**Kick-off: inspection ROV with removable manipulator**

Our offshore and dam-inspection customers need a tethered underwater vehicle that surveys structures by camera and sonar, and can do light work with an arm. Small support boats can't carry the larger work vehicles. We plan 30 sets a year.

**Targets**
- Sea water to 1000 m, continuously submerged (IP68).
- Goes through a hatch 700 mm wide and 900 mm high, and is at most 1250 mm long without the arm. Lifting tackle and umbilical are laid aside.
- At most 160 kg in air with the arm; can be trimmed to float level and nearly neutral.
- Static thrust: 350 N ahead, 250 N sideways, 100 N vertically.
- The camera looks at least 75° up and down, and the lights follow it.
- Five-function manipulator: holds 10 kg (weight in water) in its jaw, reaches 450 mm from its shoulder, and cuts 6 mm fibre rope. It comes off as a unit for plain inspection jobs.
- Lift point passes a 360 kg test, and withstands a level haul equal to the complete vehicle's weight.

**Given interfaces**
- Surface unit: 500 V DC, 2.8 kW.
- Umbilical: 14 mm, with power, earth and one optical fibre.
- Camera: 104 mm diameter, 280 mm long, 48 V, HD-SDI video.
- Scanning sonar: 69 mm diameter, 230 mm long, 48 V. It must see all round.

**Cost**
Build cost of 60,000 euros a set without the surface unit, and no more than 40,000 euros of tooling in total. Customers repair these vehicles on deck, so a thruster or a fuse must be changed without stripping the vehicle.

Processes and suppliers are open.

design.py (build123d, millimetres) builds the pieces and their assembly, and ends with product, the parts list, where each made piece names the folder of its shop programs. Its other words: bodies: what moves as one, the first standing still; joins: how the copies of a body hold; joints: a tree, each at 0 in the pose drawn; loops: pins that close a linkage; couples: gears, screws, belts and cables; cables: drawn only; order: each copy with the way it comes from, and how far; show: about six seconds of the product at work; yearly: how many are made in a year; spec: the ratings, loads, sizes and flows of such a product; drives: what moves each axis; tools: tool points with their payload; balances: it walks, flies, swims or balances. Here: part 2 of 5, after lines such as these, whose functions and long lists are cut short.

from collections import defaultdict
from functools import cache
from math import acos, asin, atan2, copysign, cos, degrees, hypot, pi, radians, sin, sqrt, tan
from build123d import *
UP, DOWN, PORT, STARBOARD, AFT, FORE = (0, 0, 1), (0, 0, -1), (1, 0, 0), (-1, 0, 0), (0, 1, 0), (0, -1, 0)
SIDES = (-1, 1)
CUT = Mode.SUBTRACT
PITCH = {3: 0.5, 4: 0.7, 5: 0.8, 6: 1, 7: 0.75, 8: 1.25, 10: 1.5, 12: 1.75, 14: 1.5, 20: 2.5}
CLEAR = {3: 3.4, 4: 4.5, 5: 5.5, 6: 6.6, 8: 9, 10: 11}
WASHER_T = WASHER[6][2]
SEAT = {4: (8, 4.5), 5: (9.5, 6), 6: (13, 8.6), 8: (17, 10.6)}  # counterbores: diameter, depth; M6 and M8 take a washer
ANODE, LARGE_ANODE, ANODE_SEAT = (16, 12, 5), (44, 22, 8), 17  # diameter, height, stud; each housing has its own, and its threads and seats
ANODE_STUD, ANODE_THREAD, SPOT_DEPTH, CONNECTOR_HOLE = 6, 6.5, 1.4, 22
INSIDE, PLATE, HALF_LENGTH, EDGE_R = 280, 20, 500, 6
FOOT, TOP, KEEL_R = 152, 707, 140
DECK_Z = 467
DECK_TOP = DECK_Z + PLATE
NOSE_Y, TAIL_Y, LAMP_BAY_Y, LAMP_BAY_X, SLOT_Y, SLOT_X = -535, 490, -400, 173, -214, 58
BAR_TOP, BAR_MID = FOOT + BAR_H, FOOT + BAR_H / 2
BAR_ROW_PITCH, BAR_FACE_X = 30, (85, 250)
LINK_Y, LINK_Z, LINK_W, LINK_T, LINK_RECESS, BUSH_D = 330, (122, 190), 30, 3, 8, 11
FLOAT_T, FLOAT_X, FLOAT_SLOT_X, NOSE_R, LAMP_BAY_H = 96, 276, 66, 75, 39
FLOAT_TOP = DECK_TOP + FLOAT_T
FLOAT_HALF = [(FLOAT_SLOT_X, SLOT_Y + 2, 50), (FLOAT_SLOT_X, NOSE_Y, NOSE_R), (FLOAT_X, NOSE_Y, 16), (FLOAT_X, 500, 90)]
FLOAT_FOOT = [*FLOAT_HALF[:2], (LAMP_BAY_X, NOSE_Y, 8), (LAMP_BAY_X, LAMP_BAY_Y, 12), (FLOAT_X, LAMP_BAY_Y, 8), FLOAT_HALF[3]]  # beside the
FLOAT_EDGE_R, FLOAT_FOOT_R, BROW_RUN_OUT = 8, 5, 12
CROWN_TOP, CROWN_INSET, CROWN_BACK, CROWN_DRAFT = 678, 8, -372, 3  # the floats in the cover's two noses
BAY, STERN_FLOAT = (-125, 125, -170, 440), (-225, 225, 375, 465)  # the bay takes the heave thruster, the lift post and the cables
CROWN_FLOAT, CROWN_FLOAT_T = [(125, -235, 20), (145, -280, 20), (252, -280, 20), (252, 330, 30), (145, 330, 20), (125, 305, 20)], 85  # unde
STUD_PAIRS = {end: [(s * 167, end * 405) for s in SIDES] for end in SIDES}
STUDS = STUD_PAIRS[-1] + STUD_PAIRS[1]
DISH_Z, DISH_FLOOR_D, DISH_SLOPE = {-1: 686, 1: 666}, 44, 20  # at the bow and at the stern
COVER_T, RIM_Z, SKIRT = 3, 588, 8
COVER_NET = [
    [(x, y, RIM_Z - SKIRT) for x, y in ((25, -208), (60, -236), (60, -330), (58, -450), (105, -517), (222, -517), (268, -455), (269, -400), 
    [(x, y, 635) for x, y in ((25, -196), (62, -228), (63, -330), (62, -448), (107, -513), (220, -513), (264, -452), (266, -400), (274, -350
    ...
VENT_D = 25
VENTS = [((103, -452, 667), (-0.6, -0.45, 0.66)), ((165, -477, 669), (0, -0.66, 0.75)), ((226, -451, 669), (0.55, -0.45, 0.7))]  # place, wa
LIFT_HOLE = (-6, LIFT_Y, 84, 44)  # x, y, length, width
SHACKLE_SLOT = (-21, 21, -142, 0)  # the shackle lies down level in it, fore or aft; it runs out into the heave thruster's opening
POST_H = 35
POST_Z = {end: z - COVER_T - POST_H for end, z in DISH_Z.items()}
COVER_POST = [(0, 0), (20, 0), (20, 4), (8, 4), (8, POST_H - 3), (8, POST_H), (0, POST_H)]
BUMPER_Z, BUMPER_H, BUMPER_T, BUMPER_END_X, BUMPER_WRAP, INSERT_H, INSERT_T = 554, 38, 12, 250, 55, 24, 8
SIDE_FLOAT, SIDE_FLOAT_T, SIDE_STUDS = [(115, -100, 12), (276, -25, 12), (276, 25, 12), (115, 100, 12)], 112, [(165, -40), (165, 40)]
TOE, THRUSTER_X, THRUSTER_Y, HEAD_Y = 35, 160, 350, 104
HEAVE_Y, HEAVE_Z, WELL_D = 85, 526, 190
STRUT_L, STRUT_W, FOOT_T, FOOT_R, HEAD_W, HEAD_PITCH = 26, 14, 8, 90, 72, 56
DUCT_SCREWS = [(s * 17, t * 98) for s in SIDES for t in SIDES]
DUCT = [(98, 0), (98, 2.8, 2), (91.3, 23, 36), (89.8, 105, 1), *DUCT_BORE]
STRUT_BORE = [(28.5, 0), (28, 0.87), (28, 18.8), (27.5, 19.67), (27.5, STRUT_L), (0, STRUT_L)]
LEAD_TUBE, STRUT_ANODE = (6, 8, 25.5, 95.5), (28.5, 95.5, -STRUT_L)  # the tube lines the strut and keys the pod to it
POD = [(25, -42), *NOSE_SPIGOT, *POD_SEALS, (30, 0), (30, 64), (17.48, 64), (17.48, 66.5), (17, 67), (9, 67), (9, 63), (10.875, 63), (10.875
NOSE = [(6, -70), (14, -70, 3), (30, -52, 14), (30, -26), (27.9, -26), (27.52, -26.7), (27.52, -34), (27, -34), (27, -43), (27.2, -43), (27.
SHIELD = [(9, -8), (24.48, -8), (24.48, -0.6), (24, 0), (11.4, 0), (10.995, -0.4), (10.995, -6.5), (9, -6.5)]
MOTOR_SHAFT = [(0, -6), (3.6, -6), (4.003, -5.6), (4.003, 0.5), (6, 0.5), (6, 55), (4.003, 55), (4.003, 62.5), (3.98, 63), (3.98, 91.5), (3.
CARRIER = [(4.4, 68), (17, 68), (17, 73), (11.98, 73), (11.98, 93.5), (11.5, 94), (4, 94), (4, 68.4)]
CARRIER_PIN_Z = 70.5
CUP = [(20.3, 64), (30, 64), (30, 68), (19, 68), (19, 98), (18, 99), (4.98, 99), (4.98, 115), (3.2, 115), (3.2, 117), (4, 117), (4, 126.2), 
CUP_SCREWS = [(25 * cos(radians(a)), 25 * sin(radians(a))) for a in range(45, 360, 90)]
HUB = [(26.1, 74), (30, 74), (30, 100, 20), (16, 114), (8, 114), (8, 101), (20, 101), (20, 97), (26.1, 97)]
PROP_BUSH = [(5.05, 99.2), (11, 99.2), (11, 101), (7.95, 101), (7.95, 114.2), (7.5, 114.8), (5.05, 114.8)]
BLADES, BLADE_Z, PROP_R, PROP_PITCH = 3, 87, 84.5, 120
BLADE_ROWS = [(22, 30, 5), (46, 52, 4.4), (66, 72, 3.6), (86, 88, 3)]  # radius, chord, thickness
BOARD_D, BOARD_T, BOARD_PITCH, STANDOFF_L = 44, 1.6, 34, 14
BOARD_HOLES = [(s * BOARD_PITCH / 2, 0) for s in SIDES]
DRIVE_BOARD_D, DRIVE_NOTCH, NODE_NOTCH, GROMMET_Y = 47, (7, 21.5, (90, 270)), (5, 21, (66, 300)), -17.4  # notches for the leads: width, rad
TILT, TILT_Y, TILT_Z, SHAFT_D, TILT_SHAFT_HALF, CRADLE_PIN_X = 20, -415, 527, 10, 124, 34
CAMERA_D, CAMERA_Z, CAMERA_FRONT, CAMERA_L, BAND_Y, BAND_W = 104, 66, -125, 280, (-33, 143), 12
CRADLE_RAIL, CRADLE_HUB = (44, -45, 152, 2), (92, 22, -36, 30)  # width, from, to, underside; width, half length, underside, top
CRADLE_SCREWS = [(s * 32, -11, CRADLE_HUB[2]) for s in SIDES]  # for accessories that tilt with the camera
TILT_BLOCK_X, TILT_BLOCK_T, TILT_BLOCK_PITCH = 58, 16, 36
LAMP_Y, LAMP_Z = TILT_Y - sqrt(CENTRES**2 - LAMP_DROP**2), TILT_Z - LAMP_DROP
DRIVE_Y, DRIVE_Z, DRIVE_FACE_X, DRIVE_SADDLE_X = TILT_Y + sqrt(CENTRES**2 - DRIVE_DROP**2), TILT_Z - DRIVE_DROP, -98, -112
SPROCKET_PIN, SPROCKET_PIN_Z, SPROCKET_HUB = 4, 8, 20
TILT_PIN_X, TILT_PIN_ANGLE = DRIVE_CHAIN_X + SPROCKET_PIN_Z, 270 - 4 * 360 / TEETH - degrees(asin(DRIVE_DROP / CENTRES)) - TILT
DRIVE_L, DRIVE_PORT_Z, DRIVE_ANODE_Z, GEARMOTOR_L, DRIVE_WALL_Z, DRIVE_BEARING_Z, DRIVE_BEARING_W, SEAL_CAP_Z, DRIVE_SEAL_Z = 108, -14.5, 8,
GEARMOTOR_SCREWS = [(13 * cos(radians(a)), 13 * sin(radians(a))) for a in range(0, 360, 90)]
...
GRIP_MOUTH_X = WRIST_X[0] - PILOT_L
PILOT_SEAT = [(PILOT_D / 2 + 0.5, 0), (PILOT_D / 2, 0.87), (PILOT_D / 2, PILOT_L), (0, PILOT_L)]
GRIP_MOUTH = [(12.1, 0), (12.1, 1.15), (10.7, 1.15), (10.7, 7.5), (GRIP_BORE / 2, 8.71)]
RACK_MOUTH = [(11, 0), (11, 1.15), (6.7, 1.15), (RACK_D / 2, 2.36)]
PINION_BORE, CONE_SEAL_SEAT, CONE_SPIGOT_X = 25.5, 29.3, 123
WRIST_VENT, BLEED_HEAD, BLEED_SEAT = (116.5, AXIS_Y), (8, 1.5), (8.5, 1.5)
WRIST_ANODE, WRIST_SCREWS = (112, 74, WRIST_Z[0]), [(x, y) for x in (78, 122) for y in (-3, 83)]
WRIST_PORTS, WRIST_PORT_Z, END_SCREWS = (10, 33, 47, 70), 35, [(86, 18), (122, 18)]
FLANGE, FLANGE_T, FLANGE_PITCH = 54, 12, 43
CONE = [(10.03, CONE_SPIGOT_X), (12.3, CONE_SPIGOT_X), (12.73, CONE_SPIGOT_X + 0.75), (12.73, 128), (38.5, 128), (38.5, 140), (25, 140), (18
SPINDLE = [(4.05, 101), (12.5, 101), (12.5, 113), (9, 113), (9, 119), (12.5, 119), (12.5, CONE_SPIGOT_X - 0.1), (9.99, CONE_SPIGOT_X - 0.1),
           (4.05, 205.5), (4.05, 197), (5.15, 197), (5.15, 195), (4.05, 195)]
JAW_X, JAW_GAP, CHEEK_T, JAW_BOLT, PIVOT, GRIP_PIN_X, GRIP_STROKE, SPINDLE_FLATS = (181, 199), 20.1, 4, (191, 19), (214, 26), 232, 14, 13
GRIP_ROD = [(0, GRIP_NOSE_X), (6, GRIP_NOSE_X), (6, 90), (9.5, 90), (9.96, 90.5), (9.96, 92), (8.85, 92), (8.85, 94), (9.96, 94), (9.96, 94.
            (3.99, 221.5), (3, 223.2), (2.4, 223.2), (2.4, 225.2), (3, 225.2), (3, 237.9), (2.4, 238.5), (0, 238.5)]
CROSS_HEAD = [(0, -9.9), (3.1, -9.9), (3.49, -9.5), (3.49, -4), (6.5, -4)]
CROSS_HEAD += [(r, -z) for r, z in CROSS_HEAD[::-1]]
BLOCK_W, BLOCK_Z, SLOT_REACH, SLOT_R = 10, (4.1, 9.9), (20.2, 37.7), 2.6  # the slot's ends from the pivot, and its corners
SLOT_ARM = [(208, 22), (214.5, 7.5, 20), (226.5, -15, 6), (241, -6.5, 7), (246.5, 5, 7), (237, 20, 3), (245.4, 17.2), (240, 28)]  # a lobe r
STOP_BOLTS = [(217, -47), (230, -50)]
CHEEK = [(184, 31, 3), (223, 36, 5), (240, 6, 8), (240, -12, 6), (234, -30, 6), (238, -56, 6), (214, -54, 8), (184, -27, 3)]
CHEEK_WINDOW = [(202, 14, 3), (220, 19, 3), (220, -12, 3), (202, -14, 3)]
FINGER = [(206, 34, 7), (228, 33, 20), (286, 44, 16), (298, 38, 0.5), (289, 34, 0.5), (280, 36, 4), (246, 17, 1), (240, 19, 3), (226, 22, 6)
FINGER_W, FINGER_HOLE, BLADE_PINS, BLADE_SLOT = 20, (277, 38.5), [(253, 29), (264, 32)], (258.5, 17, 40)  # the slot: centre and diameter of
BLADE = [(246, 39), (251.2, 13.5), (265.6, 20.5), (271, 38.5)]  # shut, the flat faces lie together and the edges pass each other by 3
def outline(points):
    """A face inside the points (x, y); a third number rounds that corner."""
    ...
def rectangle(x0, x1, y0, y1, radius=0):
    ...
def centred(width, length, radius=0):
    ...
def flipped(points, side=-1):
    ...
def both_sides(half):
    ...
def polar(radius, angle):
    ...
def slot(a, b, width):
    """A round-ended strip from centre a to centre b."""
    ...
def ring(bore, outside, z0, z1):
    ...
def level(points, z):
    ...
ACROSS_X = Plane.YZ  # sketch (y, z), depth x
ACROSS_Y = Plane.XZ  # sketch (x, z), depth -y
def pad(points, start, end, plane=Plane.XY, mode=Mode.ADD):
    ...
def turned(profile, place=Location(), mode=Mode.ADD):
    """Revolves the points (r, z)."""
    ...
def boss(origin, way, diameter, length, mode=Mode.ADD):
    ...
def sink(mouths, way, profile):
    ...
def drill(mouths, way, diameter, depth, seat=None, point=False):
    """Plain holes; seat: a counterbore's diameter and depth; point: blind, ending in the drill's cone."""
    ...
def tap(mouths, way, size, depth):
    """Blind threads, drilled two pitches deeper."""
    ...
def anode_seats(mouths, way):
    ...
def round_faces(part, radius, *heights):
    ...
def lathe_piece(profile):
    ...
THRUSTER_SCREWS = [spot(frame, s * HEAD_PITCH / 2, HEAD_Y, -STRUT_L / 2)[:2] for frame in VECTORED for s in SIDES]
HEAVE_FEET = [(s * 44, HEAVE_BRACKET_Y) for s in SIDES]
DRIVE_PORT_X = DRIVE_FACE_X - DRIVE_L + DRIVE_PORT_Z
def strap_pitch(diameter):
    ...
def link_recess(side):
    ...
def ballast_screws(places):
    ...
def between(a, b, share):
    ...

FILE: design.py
def cover_net(inset):
    """The whole net, moved inward by an even skin; the rim stays level and the top flat."""
    net = [[Vector(q) for q in both_sides(half)] for half in COVER_NET]
    last, count = len(net) - 1, len(net[0])

    def out(k, j):
        k, j = min(max(k, 0), last), j % count
        toward = lambda a, b: (net[k + a][(j + b) % count] - net[k][j]).normalized() if 0 <= k + a <= last else Vector()
        way = (toward(0, 1) - toward(0, -1)).cross(toward(1, 0) - toward(-1, 0))
        return Vector(UP) if k == last else Vector(way.X, way.Y, way.Z * (k > 0)).normalized()

    spread = lambda k, j: (4 + sum(out(k, j).dot(out(k + a, j + b)) for a, b in ((0, 1), (0, -1), (1, 0), (-1, 0)))) / 8 if k < last else 1
    return [[q - out(k, j) * inset / spread(k, j) for j, q in enumerate(row)] for k, row in enumerate(net)]


@cache
def cover_body(inset=0):
    """The cover's form: smooth patches that run from midpoint to midpoint of the net."""
    net, half = cover_net(inset), lambda a, b: between(a, b, 0.5)
    columns = []
    for j in range(len(net[0])):
        rows = [[half(row[j - 1], row[j]), row[j], half(row[j], row[(j + 1) % len(row)])] for row in net]
        low, high = (list(map(half, *rows[k : k + 2])) for k in (1, 2))
        columns.append([rows[0], rows[1], low, rows[2], high, rows[3], rows[4]])
    patches = [Face.make_bezier_surface(column[k : k + 3]) for column in columns for k in (0, 2, 4)]
    lids = [Face(Wire([Edge.make_bezier(*column[end]) for column in columns])) for end in (0, -1)]
    return Solid(Shell([*patches, *lids])).fix()


def dish(end, lower):
    r, z, lap = DISH_FLOOR_D / 2, DISH_Z[end] - lower, lower * tan(radians(DISH_SLOPE / 2))
    return [(0, z), (r + lap, z, 20 + lower), (r + lap + 60, z + 60 * tan(radians(DISH_SLOPE))), (r + lap + 60, TOP + 10), (0, TOP + 10)]


@cache
def cover_form(inset=0):
    with BuildPart() as p:
        add(cover_body(inset))
        for end, pair in STUD_PAIRS.items():
            for x, y in pair:
                turned(dish(end, inset), Pos(x, y), CUT)
    return p.part


def cover_openings():
    x, y, length, width = LIFT_HOLE
    drill([(0, HEAVE_Y, TOP + 1)], DOWN, WELL_D + 10, 30)
    drill([(*SONAR_AT, TOP + 1)], DOWN, 95, 30)
    pad(centred(length, width, 18), TOP - 29, TOP + 1, Plane((x, y, 0)), CUT)
    pad(rectangle(*SHACKLE_SLOT, 8), TOP - 29, TOP + 1, mode=CUT)


@cache
def make_cover():
    outside, inside = cover_form(), cover_form(COVER_T)
    with BuildPart() as p:
        add(outside)
        split(bisect_by=Plane.XY.offset(RIM_Z))
        add(inside, mode=CUT)
        for side in SIDES:
            for place, way in VENTS:
                place, way = (Vector(side * v[0], v[1], v[2]) for v in (place, way))
                boss(place - way.normalized() * 12, way, VENT_D, 24, CUT)
        drill(level(STUDS, TOP), DOWN, 7, 50)
        cover_openings()
    return p.part


def thruster_wells(z0, z1):
    """For each thruster's plug and two screws, so that it is changed with the floats in place"""
    for a, b in zip(THRUSTER_SCREWS[::2], THRUSTER_SCREWS[1::2]):
        pad(slot(a, b, 28), z0, z1, mode=CUT)


def brow_blend():
    """Rounds the edge over the port lamp, and runs out before the bay's two walls."""
    corner, r, z = FLOAT_HALF[2][2], FLOAT_EDGE_R, LAMP_BAY_H
    centre, section = Vector(FLOAT_X - corner, NOSE_Y + corner), [(0, z - 1), (0, z + r), (2.5, z + r), (2.5, z, r), (2.5 + r, z), (2.5 + r, z - 1)]
    front, side = Vector(centre.X, NOSE_Y - 2.5), Vector(FLOAT_X + 2.5, centre.Y)
    start, end = Vector(LAMP_BAY_X + BROW_RUN_OUT, front.Y), Vector(side.X, LAMP_BAY_Y - BROW_RUN_OUT)
    face = lambda origin, inward: Plane(origin, x_dir=inward, z_dir=Vector(inward).cross(Vector(UP))) * outline(section)
    return [Solid.revolve(face(start, AFT), 90, Axis(start, UP)), Solid.extrude(face(start, AFT), front - start), Solid.revolve(face(front, AFT), 90, Axis(centre, UP)),
            Solid.extrude(face(side, STARBOARD), end - side), Solid.revolve(face(end, STARBOARD), 90, Axis(end, DOWN))]


@cache
def main_float_blank():
    blend = brow_blend()
    with BuildPart() as p:
        pad(both_sides(FLOAT_FOOT), 0, LAMP_BAY_H)
        round_faces(p, FLOAT_FOOT_R, 0)
        pad(both_sides(FLOAT_HALF), LAMP_BAY_H, FLOAT_T)
        round_faces(p, FLOAT_EDGE_R, FLOAT_T)
        add(blend + [solid.mirror(Plane.YZ) for solid in blend], mode=CUT)
    return p.part


@cache
def make_main_float():
    blank = main_float_blank()
    with BuildPart() as p:
        add(blank)
        pad(rectangle(*BAY, 20), 0, FLOAT_T, mode=CUT)
        thruster_wells(0, FLOAT_T)
        drill([(*SONAR_AT, 0)], UP, 94, FLOAT_T)
        pad(slot((DRIVE_PORT_X, DRIVE_Y), (DRIVE_PORT_X - DRIVE_PORT_Z + DRIVE_ANODE_Z, DRIVE_Y), 30), 0, FLOAT_T, mode=CUT)
        drill(level(STUDS, 0), UP, 12, FLOAT_T)
        for s in SIDES:
            pad(flipped([(40, TILT_Y + 30), (40, TILT_Y - 30), (106, TILT_Y - 30, 3), (106, TILT_Y - 66, 11), (134, TILT_Y - 66, 11), (134, TILT_Y + 30, 11)], s), 0, 64, mode=CUT)  # tilt shaft and chains
        pad([(-75, TILT_Y, 11), (-75, DRIVE_Y + 24, 11), (-97, DRIVE_Y + 24), (-97, DRIVE_Y + 58, 11), (-128, DRIVE_Y + 58, 11), (-128, DRIVE_Y + 34), (-INSIDE - 30, DRIVE_Y + 34), (-INSIDE - 30, DRIVE_Y - 34), (-128, DRIVE_Y - 34), (-128, DRIVE_Y - 58, 11), (-108, DRIVE_Y - 58), (-108, TILT_Y, 11)], 0, 70, mode=CUT)  # tilt drive
    return p.part


@cache
def nose_blank(side):
    if side < 0:
        return nose_blank(1).mirror(Plane.YZ)
    form, back = cover_body(CROWN_INSET), Plane((0, CROWN_BACK, FLOAT_TOP), z_dir=(0, *polar(1, CROWN_DRAFT)))
    with BuildPart() as p:
        add(form)
        split(bisect_by=Plane.XY.offset(FLOAT_TOP))
        split(bisect_by=Plane.XY.offset(CROWN_TOP), keep=Keep.BOTTOM)
        split(bisect_by=back, keep=Keep.BOTTOM)
        split(bisect_by=Plane((0, 0, 0), z_dir=PORT))
    return p.part


def nose_pockets():
    thruster_wells(FLOAT_TOP, CROWN_TOP)
    drill(level(STUD_PAIRS[-1], CROWN_TOP), DOWN, 12, CROWN_TOP - FLOAT_TOP, (42, CROWN_TOP - POST_Z[-1]))


def nose_float(side):
    blank = nose_blank(side)
    with BuildPart() as p:
        add(blank)
        nose_pockets()
    return p.part


@cache
def make_port_nose_float():
    return nose_float(1)


@cache
def make_starboard_nose_float():
    return nose_float(-1)


@cache
def make_stern_float():
    height = POST_Z[1] - FLOAT_TOP
    with BuildPart() as p:
        pad(rectangle(*STERN_FLOAT, 12)[:2] + rectangle(*STERN_FLOAT, 50)[2:], 0, height)
        thruster_wells(0, height)
        drill(level(STUD_PAIRS[1], 0), UP, 12, height)
    return p.part


def crown_float(side):
    with BuildPart() as p:
        pad(flipped(CROWN_FLOAT, side), 0, CROWN_FLOAT_T)
        if side > 0:
            drill([(*SONAR_AT, 0)], UP, 94, CROWN_FLOAT_T)
            fillet(p.edges().filter_by(Axis.Z).sort_by_distance((*SONAR_AT, 0))[:2], 13)
        round_faces(p, 8, CROWN_FLOAT_T)
    return p.part


@cache
def make_port_crown_float():
    return crown_float(1)


@cache
def make_starboard_crown_float():
    return crown_float(-1)


@cache
def make_side_float():
    with BuildPart() as p:
        pad(SIDE_FLOAT, 0, SIDE_FLOAT_T)
        drill(level(SIDE_STUDS, 0), UP, 12, SIDE_FLOAT_T)
    return p.part


@cache
def make_cover_post():
    with BuildPart() as p:
        turned(COVER_POST)
        tap([(0, 0, 0)], UP, 10, 14.5)
        tap([(0, 0, POST_H)], DOWN, 6, 10)
    return p.part


def bumper_strip(section, domed):
    """Runs along the port nose: from the outer end straight inward, then round the nose. The section is (forward, up)."""
    corner = Vector(FLOAT_SLOT_X + NOSE_R, NOSE_Y, 0)
    face = Plane(origin=corner, x_dir=FORE, z_dir=STARBOARD) * outline(section)
    with BuildPart() as p:
        extrude(face, BUMPER_END_X - corner.X, dir=PORT)
        add(Solid.revolve(face, BUMPER_WRAP, Axis(corner + Vector(0, NOSE_R, 0), DOWN)))
        if domed:
            r, t = BUMPER_H / 2, BUMPER_T + INSERT_T
            cap = Plane(origin=(BUMPER_END_X, NOSE_Y, 0), x_dir=FORE, z_dir=STARBOARD) * outline([(0, 0), (0, r), (t, r, r - 3), (t, 0)])
            add(Solid.revolve(cap, 180, Axis((BUMPER_END_X, NOSE_Y, 0), AFT)))
    return p.part


@cache
def make_bumper():
    return bumper_strip([(0, -BUMPER_H / 2), (BUMPER_T, -BUMPER_H / 2, 7), (BUMPER_T, BUMPER_H / 2, 7), (0, BUMPER_H / 2)], True)


@cache
def make_bumper_insert():
    front = BUMPER_T + INSERT_T
    return bumper_strip([(BUMPER_T, -INSERT_H / 2), (front, -INSERT_H / 2 + 2, 8), (front, INSERT_H / 2 - 2, 8), (BUMPER_T, INSERT_H / 2)], False)


# ---------------------------------------------------------------- thruster
@cache
def make_thruster_pod():
    with BuildPart() as p:
        turned(POD)
        drill([(0, 30, -STRUT_L / 2)], FORE, LEAD_TUBE[0] + 1, 8, (LEAD_TUBE[1] + 0.1, 30 - LEAD_TUBE[2]))
        tap(level(CUP_SCREWS, 64), DOWN, 3, 6)
    return p.part


@cache
def make_nose_cap():
    return lathe_piece(NOSE)


@cache
def make_end_shield():
    with BuildPart() as p:
        turned(SHIELD)
        drill(level(BOARD_HOLES, -8), UP, 3, 8)
        drill([(0, GROMMET_Y, -8)], UP, 8.5, 8)  # way for the phase and Hall leads
    return p.part


@cache
def make_motor_shaft():
    with BuildPart() as p:
        turned(MOTOR_SHAFT)
        drill([(4, 0, CARRIER_PIN_Z)], STARBOARD, 3.05, 8)
    return p.part


@cache
def make_magnet_carrier():
    with BuildPart() as p:
        turned(CARRIER)
        drill([(17, 0, CARRIER_PIN_Z)], STARBOARD, 2.98, 34)
    return p.part


@cache
def make_barrier_cup():
    with BuildPart() as p:
        turned(CUP)
        drill(level(CUP_SCREWS, 68), DOWN, CLEAR[3], 4)
    return p.part


@cache
def make_strut():
    arm, root = STRUT_W / 2, sqrt(30**2 - (STRUT_W / 2) ** 2)
    with BuildPart() as p:
        pad(both_sides([(HEAD_W / 2, HEAD_Y), (HEAD_W / 2, FOOT_R - 2, 3), (arm, FOOT_R - 2, 4), (arm, -HEAD_Y + 2)]), -STRUT_L, 0)
        boss((0, 0, -STRUT_L), UP, 60, STRUT_L)
        fillet([e for e in p.edges().filter_by(Axis.Z) if abs(abs(e.center().Y) - root) < 0.1], 4)
        pad(both_sides([(arm, -FOOT_R + 4), (arm, -FOOT_R, 4), (30, -85, 3), (34, -97, 3), (12, -HEAD_Y, 40)]), -FOOT_T, 0)
        sink([(0, 0, 0)], DOWN, STRUT_BORE)
        drill(level(DUCT_SCREWS, 0), DOWN, CLEAR[4], STRUT_L)
        drill([(s * HEAD_PITCH / 2, HEAD_Y, -STRUT_L / 2) for s in SIDES], FORE, 6, HEAD_Y - FOOT_R + 2)
        drill([(0, HEAD_Y, -STRUT_L / 2)], FORE, 8.5, HEAD_Y - 20, (10, 10))  # the leads' way from the connector
        anode_seats([STRUT_ANODE], UP)
    return p.part


@cache
def make_duct():
    with BuildPart() as p:
        turned(DUCT)
        for x, y in DUCT_SCREWS:
            turned([(0, 0), (5, 0), (4.7, 12.5), (0, 12.5)], Pos(x, y))
        drill(level(DUCT_SCREWS, 0), UP, 5, 10)  # for M4 inserts
    return p.part


@cache
def make_propeller():
    sections = []
    for radius, chord, thick in BLADE_ROWS:
        angle = atan2(PROP_PITCH, 2 * pi * radius)
        plane = Plane(origin=(radius, 0, BLADE_Z), x_dir=(0, cos(angle), sin(angle)), z_dir=PORT)
        sections.append(plane * outline([(-chord / 2, -0.6), (0, -thick + 0.6, chord**2 / 10 / thick), (chord / 2, -0.6), (chord / 2, 0.6), (0, thick - 0.6, chord**2 / 10 / thick), (-chord / 2, 0.6)]).outer_wire())
    with BuildPart() as p:
        with PolarLocations(0, BLADES):
            add(Solid.make_loft(sections))
        turned(ring(56, 2 * PROP_R, 60, 120), mode=Mode.INTERSECT)
        turned(HUB)
    return p.part


@cache
def make_propeller_bush():
    return lathe_piece(PROP_BUSH)


def round_board(diameter, holes, notches=(0, 0, ())):
    width, radius, angles = notches
    with BuildPart() as p:
        boss((0, 0, 0), UP, diameter, BOARD_T)
        drill(level(holes, 0), UP, 3.2, BOARD_T)
        for angle in angles:
            pad(slot(polar(radius, angle), polar(diameter, angle), width), 0, BOARD_T, mode=CUT)
    return p.part


@cache
def make_drive_board():
    return round_board(DRIVE_BOARD_D, BOARD_HOLES, DRIVE_NOTCH)


@cache
def make_node_board():
    return round_board(BOARD_D, BOARD_HOLES, NODE_NOTCH)


@cache
def make_valve_board():
    with BuildPart() as p:
        pad(centred(*VALVE_BOARD, 6), 0, BOARD_T)
        drill(level(BOARD_HOLES, 0), UP, 3.2, BOARD_T)
    return p.part


@cache
def make_heave_bracket():
    rise = HEAVE_Z - STRUT_L / 2 - DECK_TOP
    with BuildPart() as p:
        pad(rectangle(-53, 53, 0, rise + 16), -PLATE / 2, PLATE / 2, ACROSS_Y)
        drill([(0, PLATE / 2, rise)], FORE, CONNECTOR_HOLE, PLATE)
        drill([(s * HEAD_PITCH / 2, PLATE / 2, rise) for s in SIDES], FORE, CLEAR[6], PLATE, SEAT[6])
        drill([(x, 0, 0) for x, _ in HEAVE_FEET], UP, CLEAR[6], rise + 16)
    return p.part


# ---------------------------------------------------------------- camera tilt, lamps, sonar
TILT_SHAFT = [(0, -TILT_SHAFT_HALF), (4.5, -TILT_SHAFT_HALF), (5, 0.5 - TILT_SHAFT_HALF), (5, TILT_SHAFT_HALF - 0.5), (4.5, TILT_SHAFT_HALF), (0, TILT_SHAFT_HALF)]


@cache
def make_tilt_shaft():
    with BuildPart() as p:
        turned(TILT_SHAFT)
        drill([(5, 0, CRADLE_PIN_X)], STARBOARD, 4.1, SHAFT_D)
        drill([(*polar(SHAFT_D / 2, TILT_PIN_ANGLE), TILT_PIN_X)], (*polar(-1, TILT_PIN_ANGLE), 0), SPROCKET_PIN, SHAFT_D)
    return p.part


@cache
def make_tilt_block():
    rise = TILT_Z - DECK_TOP
    with BuildPart() as p:
        pad(both_sides([(25, 0), (25, rise + 2), (11, rise + 2, 3.2), (11, rise + 14, 7)]), -TILT_BLOCK_T / 2, TILT_BLOCK_T / 2, ACROSS_X)
        drill([(TILT_BLOCK_T / 2, 0, rise)], STARBOARD, SHAFT_D + 0.1, TILT_BLOCK_T)
        drill([(0, s * TILT_BLOCK_PITCH / 2, 0) for s in SIDES], UP, CLEAR[5], rise + 2)
    return p.part

@cache
def make_camera_cradle():
    (width, start, end, under), (hub_w, hub_half, hub_under, hub_top) = CRADLE_RAIL, CRADLE_HUB
    with BuildPart() as p:
        pad(rectangle(-width / 2, width / 2, under, hub_top, 3), -end, -start, ACROSS_Y)
        pad(rectangle(-hub_half, hub_half, hub_under, hub_top + 8, 3), -hub_w / 2, hub_w / 2, ACROSS_X)
        for y in BAND_Y:  # lips that keep the bands in place
            for s in SIDES:
                pad(rectangle(4 - width / 2, width / 2 - 4, under - 3, under + 1), *sorted(-y + s * (BAND_W / 2 + gap) for gap in (0.3, 3)), ACROSS_Y)
        boss((0.4 - TILT_BLOCK_X, 0, 0), PORT, 22, 2 * TILT_BLOCK_X - 0.8)
        boss((0, start, CAMERA_Z), AFT, CAMERA_D, end - start, CUT)
        drill([(TILT_BLOCK_X, 0, 0)], STARBOARD, SHAFT_D + 0.2, 2 * TILT_BLOCK_X)
        drill([(CRADLE_PIN_X, hub_half, 0)], FORE, 4.2, 2 * hub_half)  # the cross bolt that drives it
        drill(CRADLE_SCREWS, UP, 5, 10)
    return p.part


@cache
def make_tilt_housing():
    with BuildPart() as p:
        turned(DRIVE_CAN)
        drill([(0, 30, DRIVE_PORT_Z)], FORE, 10, 10, (16, SPOT_DEPTH))
        drill([(0, 30, DRIVE_ANODE_Z)], FORE, ANODE_SEAT, SPOT_DEPTH)
        anode_seats([(0, 30 - SPOT_DEPTH, DRIVE_ANODE_Z)], FORE)
        drill(level(GEARMOTOR_SCREWS, DRIVE_WALL_Z), DOWN, CLEAR[3], DRIVE_WALL_Z - GEARMOTOR_L)
        tap(level(SEAL_CAP_SCREWS, SEAL_CAP_Z), DOWN, 3, 6)
    return p.part


@cache
def make_drive_shaft():
    """Its cross hole runs along x."""
    with BuildPart() as p:
        turned(DRIVE_SHAFT)
        pad(centred(TANG_W + 0.04, 20), TANG_Z[0], TANG_Z[1] + 1, mode=CUT)
        drill([(SHAFT_D / 2, 0, DRIVE_PIN_Z)], STARBOARD, SPROCKET_PIN, SHAFT_D)
    return p.part


@cache
def make_seal_cap():
    with BuildPart() as p:
        turned(SEAL_CAP)
        drill(level(SEAL_CAP_SCREWS, SEAL_CAP_Z), UP, CLEAR[3], SEAL_CAP_T)
    return p.part


@cache
def make_lamp_block():
    top = DECK_Z - LAMP_Z
    with BuildPart() as p:
        pad(centred(LAMP_BLOCK_W, LAMP_BLOCK_L, 2), -LAMP_BLOCK_UNDER, top)
        drill([(LAMP_BLOCK_W / 2, 0, 0)], STARBOARD, SHAFT_D + 0.1, LAMP_BLOCK_W)
        drill(level(LAMP_BLOCK_SCREWS, top), DOWN, CLEAR[5], top + LAMP_BLOCK_UNDER)
        drill([(0, -LAMP_BLOCK_L / 2, 0)], AFT, 5, LAMP_BLOCK_L / 2)  # flushing hole
    return p.part


@cache
def make_lamp_shaft():
    return lathe_piece(LAMP_SHAFT)


@cache
def make_lamp_cap():
    return lathe_piece(LAMP_CAP)


@cache
def make_lamp_bracket():
    half, (clamp_x, clamp_y) = LAMP_BRACKET_W / 2, LAMP_CLAMP
    with BuildPart() as p:
        boss((-half, 0, 0), PORT, 2 * LAMP_BRACKET_R, LAMP_BRACKET_W)
        fillet(p.edges().filter_by(GeomType.CIRCLE), 5)
        split(bisect_by=Plane.XY.offset(LAMP_AXIS_Z + 1))
        boss((0, -40, LAMP_AXIS_Z), AFT, 50, 80, CUT)
        pad(rectangle(-19, 19, -40, 2), 2, 40, mode=CUT)
        pad(rectangle(-9, 9, -40, LAMP_PLUG_Y + 9), -10, 2, mode=CUT)
        drill([(s * clamp_x, clamp_y, 40) for s in SIDES], DOWN, CLEAR[5], 70, (10, 40 - LAMP_CLAMP_SEAT))
        for s in SIDES:
            drill([(s * half, 0, 0)], (-s, 0, 0), SHAFT_D + 0.2, 15)
            drill([(s * (half - 9), LAMP_BRACKET_R, 0)], FORE, 5.4, LAMP_BRACKET_R, (6, 9))
            drill([(s * 29, -LAMP_BRACKET_R, 0)], AFT, 5, 7)
    return p.part


@cache
def make_lamp_clamp():
    with BuildPart() as p:
        pad(both_sides([(39, -1), (39, -16, 4), (16, -32, 6)]), -10, 10)
        boss((0, 0, -10), UP, 50, 20, CUT)
        tap([(s * LAMP_CLAMP[0], -1, 0) for s in SIDES], FORE, 5, 13)
    return p.part


@cache
def make_lamp_body():
    with BuildPart() as p:
        turned(LAMP_BODY)
        drill([(0, 25, -LAMP_PLUG_Y)], FORE, 10, 12, (16, 1.5))
        tap(level(LAMP_BOARD_HOLES, LAMP_SEAT_Z), DOWN, 3, 5)
        anode_seats([(0, 0, LAMP_BODY[0][1])], UP)
    return p.part


@cache
def make_lamp_bezel():
    return lathe_piece(BEZEL)


@cache
def make_lamp_board():
    return round_board(LAMP_BOARD_D, LAMP_BOARD_HOLES)


@cache
def make_sonar_guard():
    with BuildPart() as p:
        turned(GUARD)
        for angle in (30, 150, 270):
            drill([(*polar(46, angle), 150)], (*polar(-1, angle), 0), 6, 14)  # set screws on the sonar
        tap(level(GUARD_SCREWS, 0), UP, 5, 14)
    return p.part


# ---------------------------------------------------------------- pressure housings
def mouth(bore, z, way=1):
    """A housing's open end at z: seal bore, thread (bore + 2) x 1 and relief, from the face inward."""
    r = bore / 2
    return [(x, z - way * deep) for x, deep in ((r + 1.9, 0), (r + 1.5, 0.8), (r + 1.5, 7), (r + 1, 7), (r + 1, 14), (r + 1.2, 14), (r + 1.2, 16), (r, 16))]


def lid(outside, bore):
    r = bore / 2
    return [(0, -14), (r + 0.4, -14), (r + 1, -13.4), (r + 1, -8.5), (r + 0.2, -8.5), (r + 0.2, -6.5), (r + 1, -6.5), (r + 1.47, -5.7), (r + 1.47, -4.5), (r, -4.5), (r, -2), (r + 1.47, -2), (r + 1.47, 0), (outside / 2, 0), (outside / 2, LID_T - 1), (outside / 2 - 1, LID_T), (0, LID_T)]


CAN = [(0, 0), (CAN_FOOT[0] / 2 - 1, 0), (CAN_FOOT[0] / 2, 1), (CAN_FOOT[0] / 2, CAN_FOOT[1]), (CAN_D / 2, CAN_FOOT[1] + 3), (CAN_D / 2, CAN_H), *mouth(CAN_BORE, CAN_H), (CAN_BORE / 2, 14), (0, 14)]
CAN_LID = lid(CAN_D, CAN_BORE)
CONVERTER_TUBE = [(CONVERTER_D / 2, -CONVERTER_L / 2), (CONVERTER_D / 2, CONVERTER_L / 2), *mouth(CONVERTER_BORE, CONVERTER_L / 2), *mouth(CONVERTER_BORE, -CONVERTER_L / 2, -1)[::-1]]
CONVERTER_LID = lid(CONVERTER_D, CONVERTER_BORE)
TRAY_D, TRAY_T, TRAY_L, TRAY_BAY, TRAY_FOOT, TRAY_SCREWS, BRICK, BRICK_Z = 83.6, 12, 168, 63, (17, 10), [(-18, -11.5), (18, -11.5)], (61, 13, 117), 105
TRAY = [(0, 0), (TRAY_D / 2, 0), (TRAY_D / 2, TRAY_L - 2), (TRAY_D / 2 - 1, TRAY_L), (0, TRAY_L)]
BRICK_SCREWS = [(s * 25.4, BRICK_Z + t * 53) for s in SIDES for t in SIDES]


@cache
def make_pod_can():
    with BuildPart() as p:
        turned(CAN)
        tap([(0, s * CAN_PITCH / 2, 0) for s in SIDES], UP, 5, 8)
    return p.part


@cache
def make_pod_lid():
    with BuildPart() as p:
        turned(CAN_LID)
        drill(level(POD_PORTS, LID_T), DOWN, 10, LID_T + 14)
        drill([(s * 28, -6, LID_T) for s in SIDES], DOWN, 5, 4, point=True)  # for a pin spanner
        tap(level(BOARD_HOLES, -14), UP, 3, 7)
        tap([(*POD_EARTH, -14)], UP, 4, 8)
        anode_seats([(0, 0, LID_T)], DOWN)
    return p.part


@cache
def make_converter_tube():
    return lathe_piece(CONVERTER_TUBE)


@cache
def make_converter_lid():
    with BuildPart() as p:
        turned(CONVERTER_LID)
        for s, size in zip(SIDES, (12, 10)):  # 48 V out, 500 V in
            drill([(0, s * CONVERTER_PORT, LID_T)], DOWN, size, LID_T + 14)
        tap([(*CONVERTER_EARTH, -14)], UP, 4, 8)
        tap([(x, -y, -14) for x, y in TRAY_SCREWS], UP, 5, 12)
        drill([(s * 38, 0, LID_T) for s in SIDES], DOWN, 6, 4, point=True)  # for a pin spanner
        anode_seats([(0, 0, LID_T)], DOWN)
    return p.part


@cache
def make_converter_tray():
    """An H whose two round flanges lie on the tube's wall in heat paste: 196 W at full thrust raise the converters about 15 K over the sea."""
    with BuildPart() as p:
        turned(TRAY)
        for s in SIDES:
            pad(rectangle(-TRAY_BAY / 2, TRAY_BAY / 2, s * TRAY_FOOT[0], s * TRAY_D), 0, 2 * TRAY_FOOT[1], mode=CUT)
            pad(rectangle(-TRAY_BAY / 2, TRAY_BAY / 2, TRAY_FOOT[1], TRAY_L + 20, 8.2), *sorted((s * TRAY_T / 2, s * TRAY_D)), ACROSS_Y, CUT)
        drill(level(TRAY_SCREWS, 0), UP, CLEAR[5], TRAY_L / 4)
        drill([(x, TRAY_T / 2, z) for x, z in BRICK_SCREWS], FORE, 3, TRAY_T)
        drill([(0, TRAY_T / 2, 28)], FORE, 12, TRAY_T)
    return p.part


def seal_groove(seal, z):
    width, length, radius = seal
    with BuildSketch(Plane.XY.offset(z)) as groove:
        RectangleRounded(width + 2.7, length + 2.7, radius + 1.35)
        RectangleRounded(width - 2.7, length - 2.7, radius - 1.35, mode=CUT)
    extrude(groove.sketch, -1.5, mode=CUT)


@cache
def make_junction_box():
    end = BOX_L / 2
    with BuildPart() as p:
        pad(centred(2 * BOX_HALF_W, BOX_L), 0, BOX_H)
        for s in SIDES:
            pad(both_sides([(BOX_EAR, s * end), (BOX_EAR, s * (end - 14)), (BOX_HALF_W, s * (end - 14), 10.5), (BOX_HALF_W, s * (end - 26))]), *BOX_EAR_Z)
        pad(centred(2 * BOX_HALF_W + 1, BOX_L), BOX_H, BOX_EAR_Z[1], mode=CUT)
        pad(centred(2 * (BOX_HALF_W - BOX_WALL), BOX_L - 2 * BOX_WALL, 10.5), BOX_FLOOR, BOX_H, mode=CUT)
        for x, y in BOX_PILLARS:
            boss((x, y, BOX_FLOOR), UP, PILLAR_D, BOX_H - BOX_FLOOR)
        tap(level(BOX_SCREWS, BOX_H), DOWN, 4, 10)
        tap(level(BOX_STANDOFFS, BOX_FLOOR), DOWN, 3, 6.5)
        for s in SIDES:
            drill([(s * BOX_HALF_W, y, BOX_PORT_Z) for y in BOX_PORTS], (-s, 0, 0), 10, BOX_WALL + 2)
            drill([(t * BAR_FACE_X[0], s * end, BOX_Z - BAR_MID) for t in SIDES], (0, -s, 0), 6, 26)
        drill([(-BOX_HALF_W, BOX_PORTS[-1], BOX_PORT_Z)], PORT, 12, BOX_WALL + 2)  # the feed
        anode_seats([(0, end, BOX_FLOOR)], FORE)
    return p.part


@cache
def make_junction_lid():
    """Its sealing face is on top."""
    with BuildPart() as p:
        pad(centred(2 * BOX_HALF_W, BOX_L, 3), 0, BOX_LID_T)
        seal_groove(BOX_SEAL, BOX_LID_T)
        drill(level(BOX_SCREWS, 0), UP, CLEAR[4], BOX_LID_T, SEAT[4])
    return p.part


@cache
def make_junction_board():
    with BuildPart() as p:
        pad(centred(*BOX_BOARD), 0, BOARD_T)
        drill(level(BOX_PILLARS, 0), UP, PILLAR_D + 2, BOARD_T)
        drill(level(BOX_STANDOFFS, 0), UP, 3.2, BOARD_T)
    return p.part


# ---------------------------------------------------------------- skid
@cache
def make_skid_side():
    with BuildPart() as p:
        pad(both_sides([(HALF_LENGTH, 0, SKID_R), (HALF_LENGTH, HORN_Z + 8)]), 0, PLATE)
        pad(rectangle(-HALF_LENGTH, HALF_LENGTH, FOOT, 600, KEEL_R), 0, PLATE, mode=CUT)
        fillet([e for e in p.edges().filter_by(Axis.Z) if e.center().Y > HORN_Z], 7)
        for s in SIDES:
            pad(flipped(rectangle(20, 270, 62, 122, 25), s), 0, PLATE, mode=CUT)
        round_faces(p, EDGE_R, 0, PLATE)
        drill([(y, FLOOR_Z + FLOOR_T / 2, PLATE) for y in FLOOR_SCREWS_Y], DOWN, CLEAR[6], PLATE, SEAT[6])
        for side in SIDES:
            pad(link_recess(side), PLATE - LINK_RECESS, PLATE, mode=CUT)
        drill([(side * LINK_Y, LINK_Z[0], PLATE) for side in SIDES], DOWN, BUSH_D, PLATE)
    return p.part


@cache
def make_skid_link():
    with BuildPart() as p:
        pad(slot((0, LINK_Z[0]), (0, LINK_Z[1]), LINK_W), 0, LINK_T)
        drill([(0, z, 0) for z in LINK_Z], UP, 8.5, LINK_T)
    return p.part


MOUNT_WALLS = (MOUNT_Y + MOUNT_T / 2, MOUNT_Y + 1.5 * MOUNT_T + GAP)
TIE_BOLTS = [(x, y) for y in MOUNT_WALLS for x in TIE_BOLTS_X]


@cache
def make_skid_floor():
    with BuildPart() as p:
        pad(centred(2 * INSIDE, 2 * FLOOR_HALF_L), 0, FLOOR_T)
        pad(both_sides([(HATCH[0], HATCH[1], 8), (HATCH[0], -30, 8), (105, -10, 20), (105, 190, 40)]), 0, FLOOR_T, mode=CUT)  # the junction box's hatch and the heave thruster's wash
        drill([(*DRAIN[:2], 0)], UP, DRAIN[2], FLOOR_T)
        drill(level(TIE_BOLTS + [(VALVES_AT[0] + x, VALVES_AT[1] + y) for x, y in MANIFOLD_FEET] + ballast_screws(SKID_TRIM), 0), UP, CLEAR[6], FLOOR_T, (SEAT[6][0], WASHER_T))
        pitch = strap_pitch(CONVERTER_D)
        saddles = [(PUMP_AT[0] + x, PUMP_AT[1] + s * pitch) for x in PUMP_SADDLES for s in SIDES] + [(BLADDER_AT[0] + s * pitch, BLADDER_AT[1] + y) for y in BLADDER_SADDLES for s in SIDES]
        drill(level(saddles, 0), UP, 5, FLOOR_T)
        drill(level(SKID_STUDS, 0), UP, 8, FLOOR_T)
        for s in SIDES:
            tap([(s * INSIDE, y, FLOOR_T / 2) for y in FLOOR_SCREWS_Y], (-s, 0, 0), 6, 20)
    return p.part


@cache
def make_skid_float():
    with BuildPart() as p:
        notch = [(HATCH[0], SKID_FLOAT[3], 4), (*HATCH, 12)]
        corners = rectangle(*SKID_FLOAT, 4)
        pad(corners[:3] + both_sides(notch) + corners[3:], 0, SKID_FLOAT_T)
        round_faces(p, 3, SKID_FLOAT_T)
        drill(level(SKID_STUDS, SKID_FLOAT_T), DOWN, 10, SKID_FLOAT_T, (30, 16))
    return p.part


@cache
def make_manifold():
    """Pressure and return galleries run its length."""
    width, length, height = MANIFOLD
    with BuildPart() as p:
        pad(centred(width, length), 0, height)
        seal_groove(HOOD_SEAL, height)
        tap(level(HOOD_SCREWS, height), DOWN, 4, 12)
        tap([(s * VALVE_SCREW_X, y + s * 8, height) for y in VALVE_Y for s in SIDES], DOWN, 3, 7)
        tap([(x, VALVE_BOARD_Y, height) for x, _ in BOARD_HOLES], DOWN, 3, 6.5)
        tap(level(MANIFOLD_FEET, 0), UP, 6, 12)
        drill([(s * x, y, height) for y in VALVE_Y for s in SIDES for x in (GALLERY_X, WORK_X)], DOWN, 3.5, height - PORT_Z, point=True)
        for s in SIDES:
            drill([(t * GALLERY_X, s * length / 2, PORT_Z) for t in SIDES], (0, -s, 0), 10.25, length / 2, (12, 12))
            drill([(s * width / 2, y, PORT_Z) for y in VALVE_Y], (-s, 0, 0), 4.2, width / 2 - WORK_X + 3, (5, 7), point=True)
        drill([(width / 2, RELIEF_Y, PORT_Z)], STARBOARD, 5, width / 2 + GALLERY_X - 2, (6, 8), point=True)  # the relief valve spills into the return
        sink([RELIEF_MOUTH], AFT, RELIEF_CAVITY)
        anode_seats([MANIFOLD_ANODE], AFT)
    return p.part


@cache
def make_valve_hood():
    width, length, _ = MANIFOLD
    with BuildPart() as p:
        pad(centred(width, length, 3), 0, HOOD_H)
        pad(centred(width - 2 * HOOD_WALL - 2, length - 2 * HOOD_WALL, 8), 0, HOOD_H - HOOD_ROOF, mode=CUT)
        drill(level(HOOD_SCREWS, 0), UP, CLEAR[4], HOOD_H)
        drill([(s * 18, VALVE_BOARD_Y + 12, HOOD_H) for s in SIDES], DOWN, 10, HOOD_ROOF)
        drill(level([HOOD_BLEED, HOOD_LINE, HOOD_DRAIN], HOOD_H), DOWN, 5, HOOD_ROOF)
    return p.part


# ---------------------------------------------------------------- arm
def mount_half(z0, z1):
    with BuildPart() as p:
        pad(rectangle(*MOUNT_X, z0, z1), -MOUNT_T / 2, MOUNT_T / 2, ACROSS_Y)
        drill([(ROLL_X, -MOUNT_T / 2, ROLL_Z)], AFT, JOURNAL_D + 0.1, MOUNT_T)
        drill([(RAM_PIN[0], -MOUNT_T / 2, RAM_PIN[1])], AFT, PIN_D, MOUNT_T)
        drill([(HOSE_HOLE[0], -MOUNT_T / 2, HOSE_HOLE[1])], AFT, HOSE_HOLE[2], MOUNT_T)
        drill([(x, 0, z0) for x in TIE_BOLTS_X], UP, CLEAR[6], z1 - z0)
    return p.part


@cache
def make_mount_base():
    return mount_half(FLOOR_TOP, ROLL_Z)


@cache
def make_mount_cap():
    return mount_half(ROLL_Z, MOUNT_TOP)


@cache
def make_shoulder_shaft():
    with BuildPart() as p:
        turned(SHOULDER_SHAFT)
        drill([(15, 0, -MOUNT_T - GAP / 2)], STARBOARD, 8.1, 30)
        drill([(15, 0, SHOULDER_L - YOKE_BOLT_Y)], STARBOARD, 8.1, 30)
        anode_seats([(0, 0, SHOULDER_SHAFT[0][1])], UP)
    return p.part


def eye_pin_hole(point, half):
    """Through a fork of this half thickness."""
    drill([(*point, half)], DOWN, EYE_PIN[0], half - EYE_PIN_Z + EYE_PIN[1], EYE_PIN_SEAT)
    drill([(*point, half)], DOWN, EYE_PIN[2], 2 * half)


@cache
def make_crank():
    """The shaft runs along z; the cross bolt along x."""
    pin, half = polar(CRANK_R, 90 - CRANK_ANGLE), GAP / 2 - 0.3
    with BuildPart() as p:
        pad([(24, -24, 10), (24, 20, 10), (pin[0] + 6, pin[1] + 14, 9), (pin[0] - 15, pin[1] + 2, 9), (-24, 14, 12), (-24, -24, 10)], -half, half)
        pad(rectangle(-60, 60, 25, 80), -EYE_T / 2 - 0.3, EYE_T / 2 + 0.3, mode=CUT)
        drill([(0, 0, half)], DOWN, JOURNAL_D, GAP)
        eye_pin_hole(pin, half)
        drill([(24, 0, 0)], STARBOARD, 8.1, 48)
    return p.part


@cache
def make_yoke():
    """About the swing axis; the shoulder shaft enters from +y."""
    lug, half = polar(*SWING_LUG), GAP / 2 - 0.3
    with BuildPart() as p:
        pad([(-22, YOKE_BACK), (-22, -20, 19), (16, -20, 16), (lug[0] + 17, lug[1] + 10, 9), (22, lug[1] + 11, 6.5), (22, YOKE_BACK)], -half, half)
        pad(rectangle(22, 80, -30, 80), -EYE_T / 2 - 0.3, EYE_T / 2 + 0.3, mode=CUT)
        drill([(0, 0, half)], DOWN, PIN_D, GAP)
        eye_pin_hole(lug, half)
        drill([(0, YOKE_BACK, 0)], FORE, JOURNAL_D, 40)
        drill([(22, YOKE_BOLT_Y, 0)], STARBOARD, 8.1, 44)
    return p.part


@cache
def make_arm_plate():
    with BuildPart() as p:
        pad(ARM_PLATE, 0, ARM_T)
        round_faces(p, 3, 0, ARM_T)
        drill(level(ARM_PINS, 0), UP, PIN_D, ARM_T)
    return p.part


@cache
def make_bonding_strap():
    """Ties the four stainless pins together electrically."""
    with BuildPart() as p:
        for a, b in STRAPS:
            pad(slot(ARM_PINS[a], ARM_PINS[b], STRAP_W), 0, STRAP_T)
        pad(slot(ARM_PINS[1], (47, 0), STRAP_W), 0, STRAP_T)
        for x, y in ARM_PINS:
            boss((x, y, 0), UP, 20, STRAP_T)
        drill(level(ARM_PINS, 0), UP, CLEAR[6], STRAP_T)
    return p.part


@cache
def make_arm_pin():
    with BuildPart() as p:
        turned(ARM_PIN)
        for s in SIDES:
            tap([(0, 0, s * 45)], (0, 0, -s), 6, 14)
    return p.part


@cache
def make_mount_pin():
    return lathe_piece(MOUNT_PIN)


@cache
def make_ram_spacer():
    return lathe_piece(RAM_SPACER)


@cache
def make_stop_sleeve():
    return lathe_piece(STOP_SLEEVE)


def ram_ports():
    drill(RAM_PORTS, PORT, 9.5, 2)  # spot faces for the banjos' seals
    for port, depth in zip(RAM_PORTS, (5.2, 6.5)):
        tap([port], STARBOARD, 5, depth)


@cache
def make_cylinder_barrel():
    """The base pin runs along y; the ports face +x."""
    with BuildPart() as p:
        turned(BARREL)
        for s in SIDES:
            pad(rectangle(-20, 20, s * 10, s * 20), -12, 10, mode=CUT)
        drill([(0, -10, 0)], AFT, PIN_D, 20)
        ram_ports()
    return p.part


@cache
def make_cylinder_gland():
    with BuildPart() as p:
        turned(GLAND)
        drill([(0, s * 10, 122) for s in SIDES], DOWN, 3.1, 2.5)  # for a pin spanner
    return p.part


@cache
def make_piston_rod():
    return lathe_piece(PISTON_ROD)


def rod_eye(extra):
    with BuildPart() as p:
        pad(rectangle(-8, 8, -EYE_L - extra, 8)[:2] + [(8, 8, 8), (-8, 8, 8)], -EYE_T / 2, EYE_T / 2, ACROSS_Y)
        drill([(0, -EYE_T / 2, 0)], AFT, EYE_BORE, EYE_T)
        tap([(0, 0, -EYE_L - extra)], UP, ROD_THREAD, EYE_THREAD) if extra else drill([(0, 0, -EYE_L)], UP, ROD_THREAD - PITCH[ROD_THREAD], EYE_L, (ROD_THREAD, EYE_THREAD))
    return p.part


@cache
def make_rod_eye():
    return rod_eye(0)


@cache
def make_long_rod_eye():
    return rod_eye(LONG_EYE)


@cache
def make_forearm():
    lug, half = polar(*ELBOW_LUG), GAP / 2 - 0.3
    with BuildPart() as p:
        pad(FOREARM, -half, half)
        pad(rectangle(WRIST_X[0] - FOREARM_STEP, WRIST_X[0], FOREARM[1][1], FOREARM[2][1]), WRIST_Z[0], -half)
        sink([(WRIST_X[0], AXIS_Y, 0)], STARBOARD, PILOT_SEAT)
        boss((*ELBOW_SLOT[:2], -EYE_T / 2 - 0.3), UP, ELBOW_SLOT[2], EYE_T + 0.6, CUT)
        drill([(0, 0, half)], DOWN, PIN_D, GAP)
        eye_pin_hole(lug, half)
        drill([(-15, y, z) for y, z in FOREARM_SCREWS], PORT, CLEAR[5], 90, (10, WRIST_X[0] + 15 - 18))
    return p.part


OIL_WAYS = [(RACK_X, Vector(DOWN), 21), (GRIP_FEED[0], Vector(-sin(radians(GRIP_FEED[1])), 0, -cos(radians(GRIP_FEED[1]))), 40.5), (GRIP_BORE_END, Vector(DOWN), 39.5), (RACK_X, Vector(DOWN), 21)]


@cache
def make_wrist_block():
    (x0, x1), (y0, y1), (z0, z1) = WRIST_X, WRIST_Y, WRIST_Z
    with BuildPart() as p:
        pad(rectangle(x0, x1, y0, y1), z0, z1)
        boss((x0, AXIS_Y, 0), STARBOARD, PILOT_D - 0.08, PILOT_L)
        sink([(GRIP_MOUTH_X, AXIS_Y, 0)], PORT, [*GRIP_MOUTH, (GRIP_BORE / 2, GRIP_BORE_END - GRIP_MOUTH_X), (0, GRIP_BORE_END - GRIP_MOUTH_X)])  # the grip's cylinder
        drill([(x1, AXIS_Y, 0)], STARBOARD, 8.03, x1 - GRIP_BORE_END, (PINION_BORE, x1 - PINION_BORE_X))
        drill([(x1, AXIS_Y, 0)], STARBOARD, CONE_SEAL_SEAT, 1.15)
        drill([(PINION_BORE_X, AXIS_Y, 0)], STARBOARD, 10.4, 2)
        for y, way in ((y0, AFT), (y1, FORE)):
            sink([(RACK_X, y, RACK_Z)], way, [*RACK_MOUTH, (RACK_D / 2, (y1 - y0) / 2), (0, (y1 - y0) / 2)])
            tap([(x, y, z) for x, z in END_SCREWS], way, 4, 11.5)
        tap([(x0, y, z) for y, z in FOREARM_SCREWS], PORT, 5, 9)
        tap([(x1, AXIS_Y + s * FLANGE_PITCH / 2, t * FLANGE_PITCH / 2) for s in SIDES for t in SIDES], STARBOARD, 5, 9)
        tap(level(WRIST_SCREWS, z1), DOWN, 3, 9.5)
        anode_seats([WRIST_ANODE], UP)
        drill([(*WRIST_VENT, z0)], UP, 4.2, -z0, (5, 6))
        drill([(*WRIST_VENT, z1)], DOWN, 4.2, z1, (5, 9))
        drill([(*WRIST_VENT, z1)], DOWN, *BLEED_SEAT)
        # Oil ways: from each port along the block, then down into a cylinder; plugs close them on top
        for y, (x, way, depth) in zip(WRIST_PORTS, OIL_WAYS):
            drill([(x0, y, WRIST_PORT_Z)], PORT, 4.2, x - x0, (5, 6), point=True)
            drill([Vector(x, y, z1) - way], way, 4.2, 16, (5, 7.5), point=True)
            drill([(x, y, z1)], way, 3.3, depth, point=True)
        for y, way, port in ((y0, AFT, WRIST_PORTS[0]), (y1, FORE, WRIST_PORTS[3])):
            drill([(RACK_X, y, RACK_Z + 8.3)], way, 2.05, abs(port - y) + 3, point=True)
    return p.part

@cache
def make_wrist_plate():
    with BuildPart() as p:
        pad(rectangle(*WRIST_X, *WRIST_Z), -END_T / 2, END_T / 2, ACROSS_Y)
        drill([(x, -END_T / 2, z) for x, z in END_SCREWS], AFT, CLEAR[4], END_T)
    return p.part


RACK = [(0, -RACK_HALF), (5.5, -RACK_HALF), (5.98, 0.5 - RACK_HALF), (5.98, 1.8 - RACK_HALF), (4.85, 1.8 - RACK_HALF), (4.85, 3.8 - RACK_HALF), (5.98, 3.8 - RACK_HALF)]
RACK_NECK, RACK_SPIGOT = 25.5, (4, 29)  # the far piston is a cap, pressed on from the other end: no seal crosses the pinion's window
RACK_CAP = [(r, -z) for r, z in RACK] + [(5.98, RACK_NECK + 0.5), (5.5, RACK_NECK), (RACK_SPIGOT[0] / 2, RACK_NECK), (RACK_SPIGOT[0] / 2, 29.2), (1.9, 29.2), (1.9, 29.8), (0, 29.8)]
RACK += [(5.98, RACK_NECK), (RACK_SPIGOT[0] / 2 + 0.01, RACK_NECK), (RACK_SPIGOT[0] / 2 + 0.01, RACK_SPIGOT[1] - 0.3), (RACK_SPIGOT[0] / 2 - 0.3, RACK_SPIGOT[1]), (0, RACK_SPIGOT[1])]
PINION_R, BACKLASH = MODULE * PINION_TEETH / 2, 0.1


@cache
def make_rack_piston():
    """A piston along z, with teeth toward -y."""
    line, step, flank = PINION_R - RACK_Z, pi * MODULE, tan(radians(20))
    with BuildPart() as p:
        turned(RACK)
        for k in range(-6, 7):
            half = step / 4 + BACKLASH / 4
            pad([(line + rise, k * step + s * (half - rise * flank)) for rise, s in ((1.25 * MODULE, -1), (1.25 * MODULE, 1), (-MODULE, 1), (-MODULE, -1))], -RACK_D, RACK_D, ACROSS_X, CUT)
        pad(rectangle(-RACK_D, line - MODULE, -6.5 * step, 6.5 * step), -RACK_D, RACK_D, ACROSS_X, CUT)
    return p.part


@cache
def make_rack_cap():
    return lathe_piece(RACK_CAP)


def pinion_gap():
    """One involute tooth space, about +x."""
    base, root = PINION_R * cos(radians(20)), PINION_R - 1.25 * MODULE
    involute = lambda r: tan(acos(base / r)) - acos(base / r)
    half = lambda r: degrees(pi / 2 / PINION_TEETH + BACKLASH / 4 / PINION_R - involute(PINION_R) + involute(max(r, base)))
    radii = [between(base, PINION_R + MODULE + 0.2, k / 5) for k in range(6)]
    flanks = [[Vector(*polar(r, s * half(r))) for r in radii] for s in SIDES]
    floor = [Vector(*polar(root, s * half(root))) for s in SIDES]
    lines = [(flanks[0][-1], flanks[1][-1]), (flanks[1][0], floor[1]), floor[::-1], (floor[0], flanks[0][0])]
    return Face(Wire([*(Edge.make_spline(f) for f in flanks), *(Edge.make_line(a, b) for a, b in lines)]))


@cache
def make_wrist_spindle():
    with BuildPart() as p:
        turned(SPINDLE)
        gap = pinion_gap().moved(Pos(0, 0, PINION_X[0]))
        extrude([gap.rotate(Axis.Z, 360 * k / PINION_TEETH) for k in range(PINION_TEETH)], PINION_X[1] - PINION_X[0], dir=UP, mode=CUT)
        for s in SIDES:
            pad(rectangle(-12, 12, s * SPINDLE_FLATS / 2, s * 12), JAW_X[0], JAW_X[1], mode=CUT)
    return p.part


@cache
def make_wrist_cone():
    with BuildPart() as p:
        turned(CONE)
        pad(centred(FLANGE, FLANGE), CONE_SPIGOT_X, JAW_X[0], mode=Mode.INTERSECT)
        drill([(s * FLANGE_PITCH / 2, t * FLANGE_PITCH / 2, WRIST_X[1]) for s in SIDES for t in SIDES], UP, CLEAR[5], FLANGE_T)
    return p.part


@cache
def make_grip_rod():
    return lathe_piece(GRIP_ROD)


@cache
def make_grip_pin():
    """A cross-head with two trunnions; the rod screws through it along x."""
    with BuildPart() as p:
        turned(CROSS_HEAD)
        drill([(7, 0, 0)], STARBOARD, 6, 14)
    return p.part


@cache
def make_slide_block():
    with BuildPart() as p:
        pad(centred(BLOCK_W, BLOCK_W, 1.6), *BLOCK_Z)
        drill([(0, 0, 0)], UP, 7, BLOCK_Z[1])
    return p.part


@cache
def make_jaw_block():
    with BuildPart() as p:
        pad(centred(JAW_GAP, 52, 1), *JAW_X)
        pad(centred(16.1, SPINDLE_FLATS + 0.1, 2.7), *JAW_X, mode=CUT)
        drill([(JAW_GAP / 2, s * JAW_BOLT[1], JAW_BOLT[0]) for s in SIDES], STARBOARD, 5.1, JAW_GAP)
    return p.part


JAW_BOLTS = [(JAW_BOLT[0], s * JAW_BOLT[1]) for s in SIDES] + [(PIVOT[0], s * PIVOT[1]) for s in SIDES] + STOP_BOLTS


@cache
def make_cheek():
    with BuildPart() as p:
        pad(CHEEK, -CHEEK_T / 2, CHEEK_T / 2)
        pad(CHEEK_WINDOW, -CHEEK_T / 2, CHEEK_T / 2, mode=CUT)
        drill(level(JAW_BOLTS, CHEEK_T / 2), DOWN, 5.1, CHEEK_T)
    return p.part


JAW_SPACER = ring(5.1, 7.95, -JAW_GAP / 2, JAW_GAP / 2)


@cache
def make_jaw_spacer():
    return lathe_piece(JAW_SPACER)


SLOT_PLANE = Plane(origin=PIVOT, x_dir=Vector(GRIP_PIN_X, 0) - Vector(PIVOT), z_dir=UP)  # x runs from the pivot along the slot
BLADE_T, BLADE_ROOM, BLADE_BEVEL = 2, 0.2, 30  # the cut presses each blade onto its slot's inner wall


@cache
def make_finger():
    """The slotted arm lies to one side, so that two fingers, one turned over, flank the cross-head."""
    half = FINGER_W / 2
    with BuildPart() as p:
        pad(FINGER, -half, half)
        pad(SLOT_ARM, BLOCK_Z[0], half)
        pad(rectangle(*SLOT_REACH, -BLOCK_W / 2 - 0.025, BLOCK_W / 2 + 0.025, SLOT_R), 0, half, SLOT_PLANE, CUT)
        boss((*BLADE_SLOT[:2], 0), UP, BLADE_SLOT[2], BLADE_T + BLADE_ROOM, CUT)
        drill([(*PIVOT, half)], DOWN, 8, FINGER_W)
        drill(level(BLADE_PINS, half), DOWN, 2.98, FINGER_W)
        drill([(*FINGER_HOLE, half)], DOWN, 2, FINGER_W)
    return p.part


def blade_blank():
    pad(BLADE, 0, BLADE_T)
    boss((*BLADE_SLOT[:2], 0), UP, BLADE_SLOT[2] - 0.1, BLADE_T, Mode.INTERSECT)
    drill(level(BLADE_PINS, 0), UP, 3.1, BLADE_T)
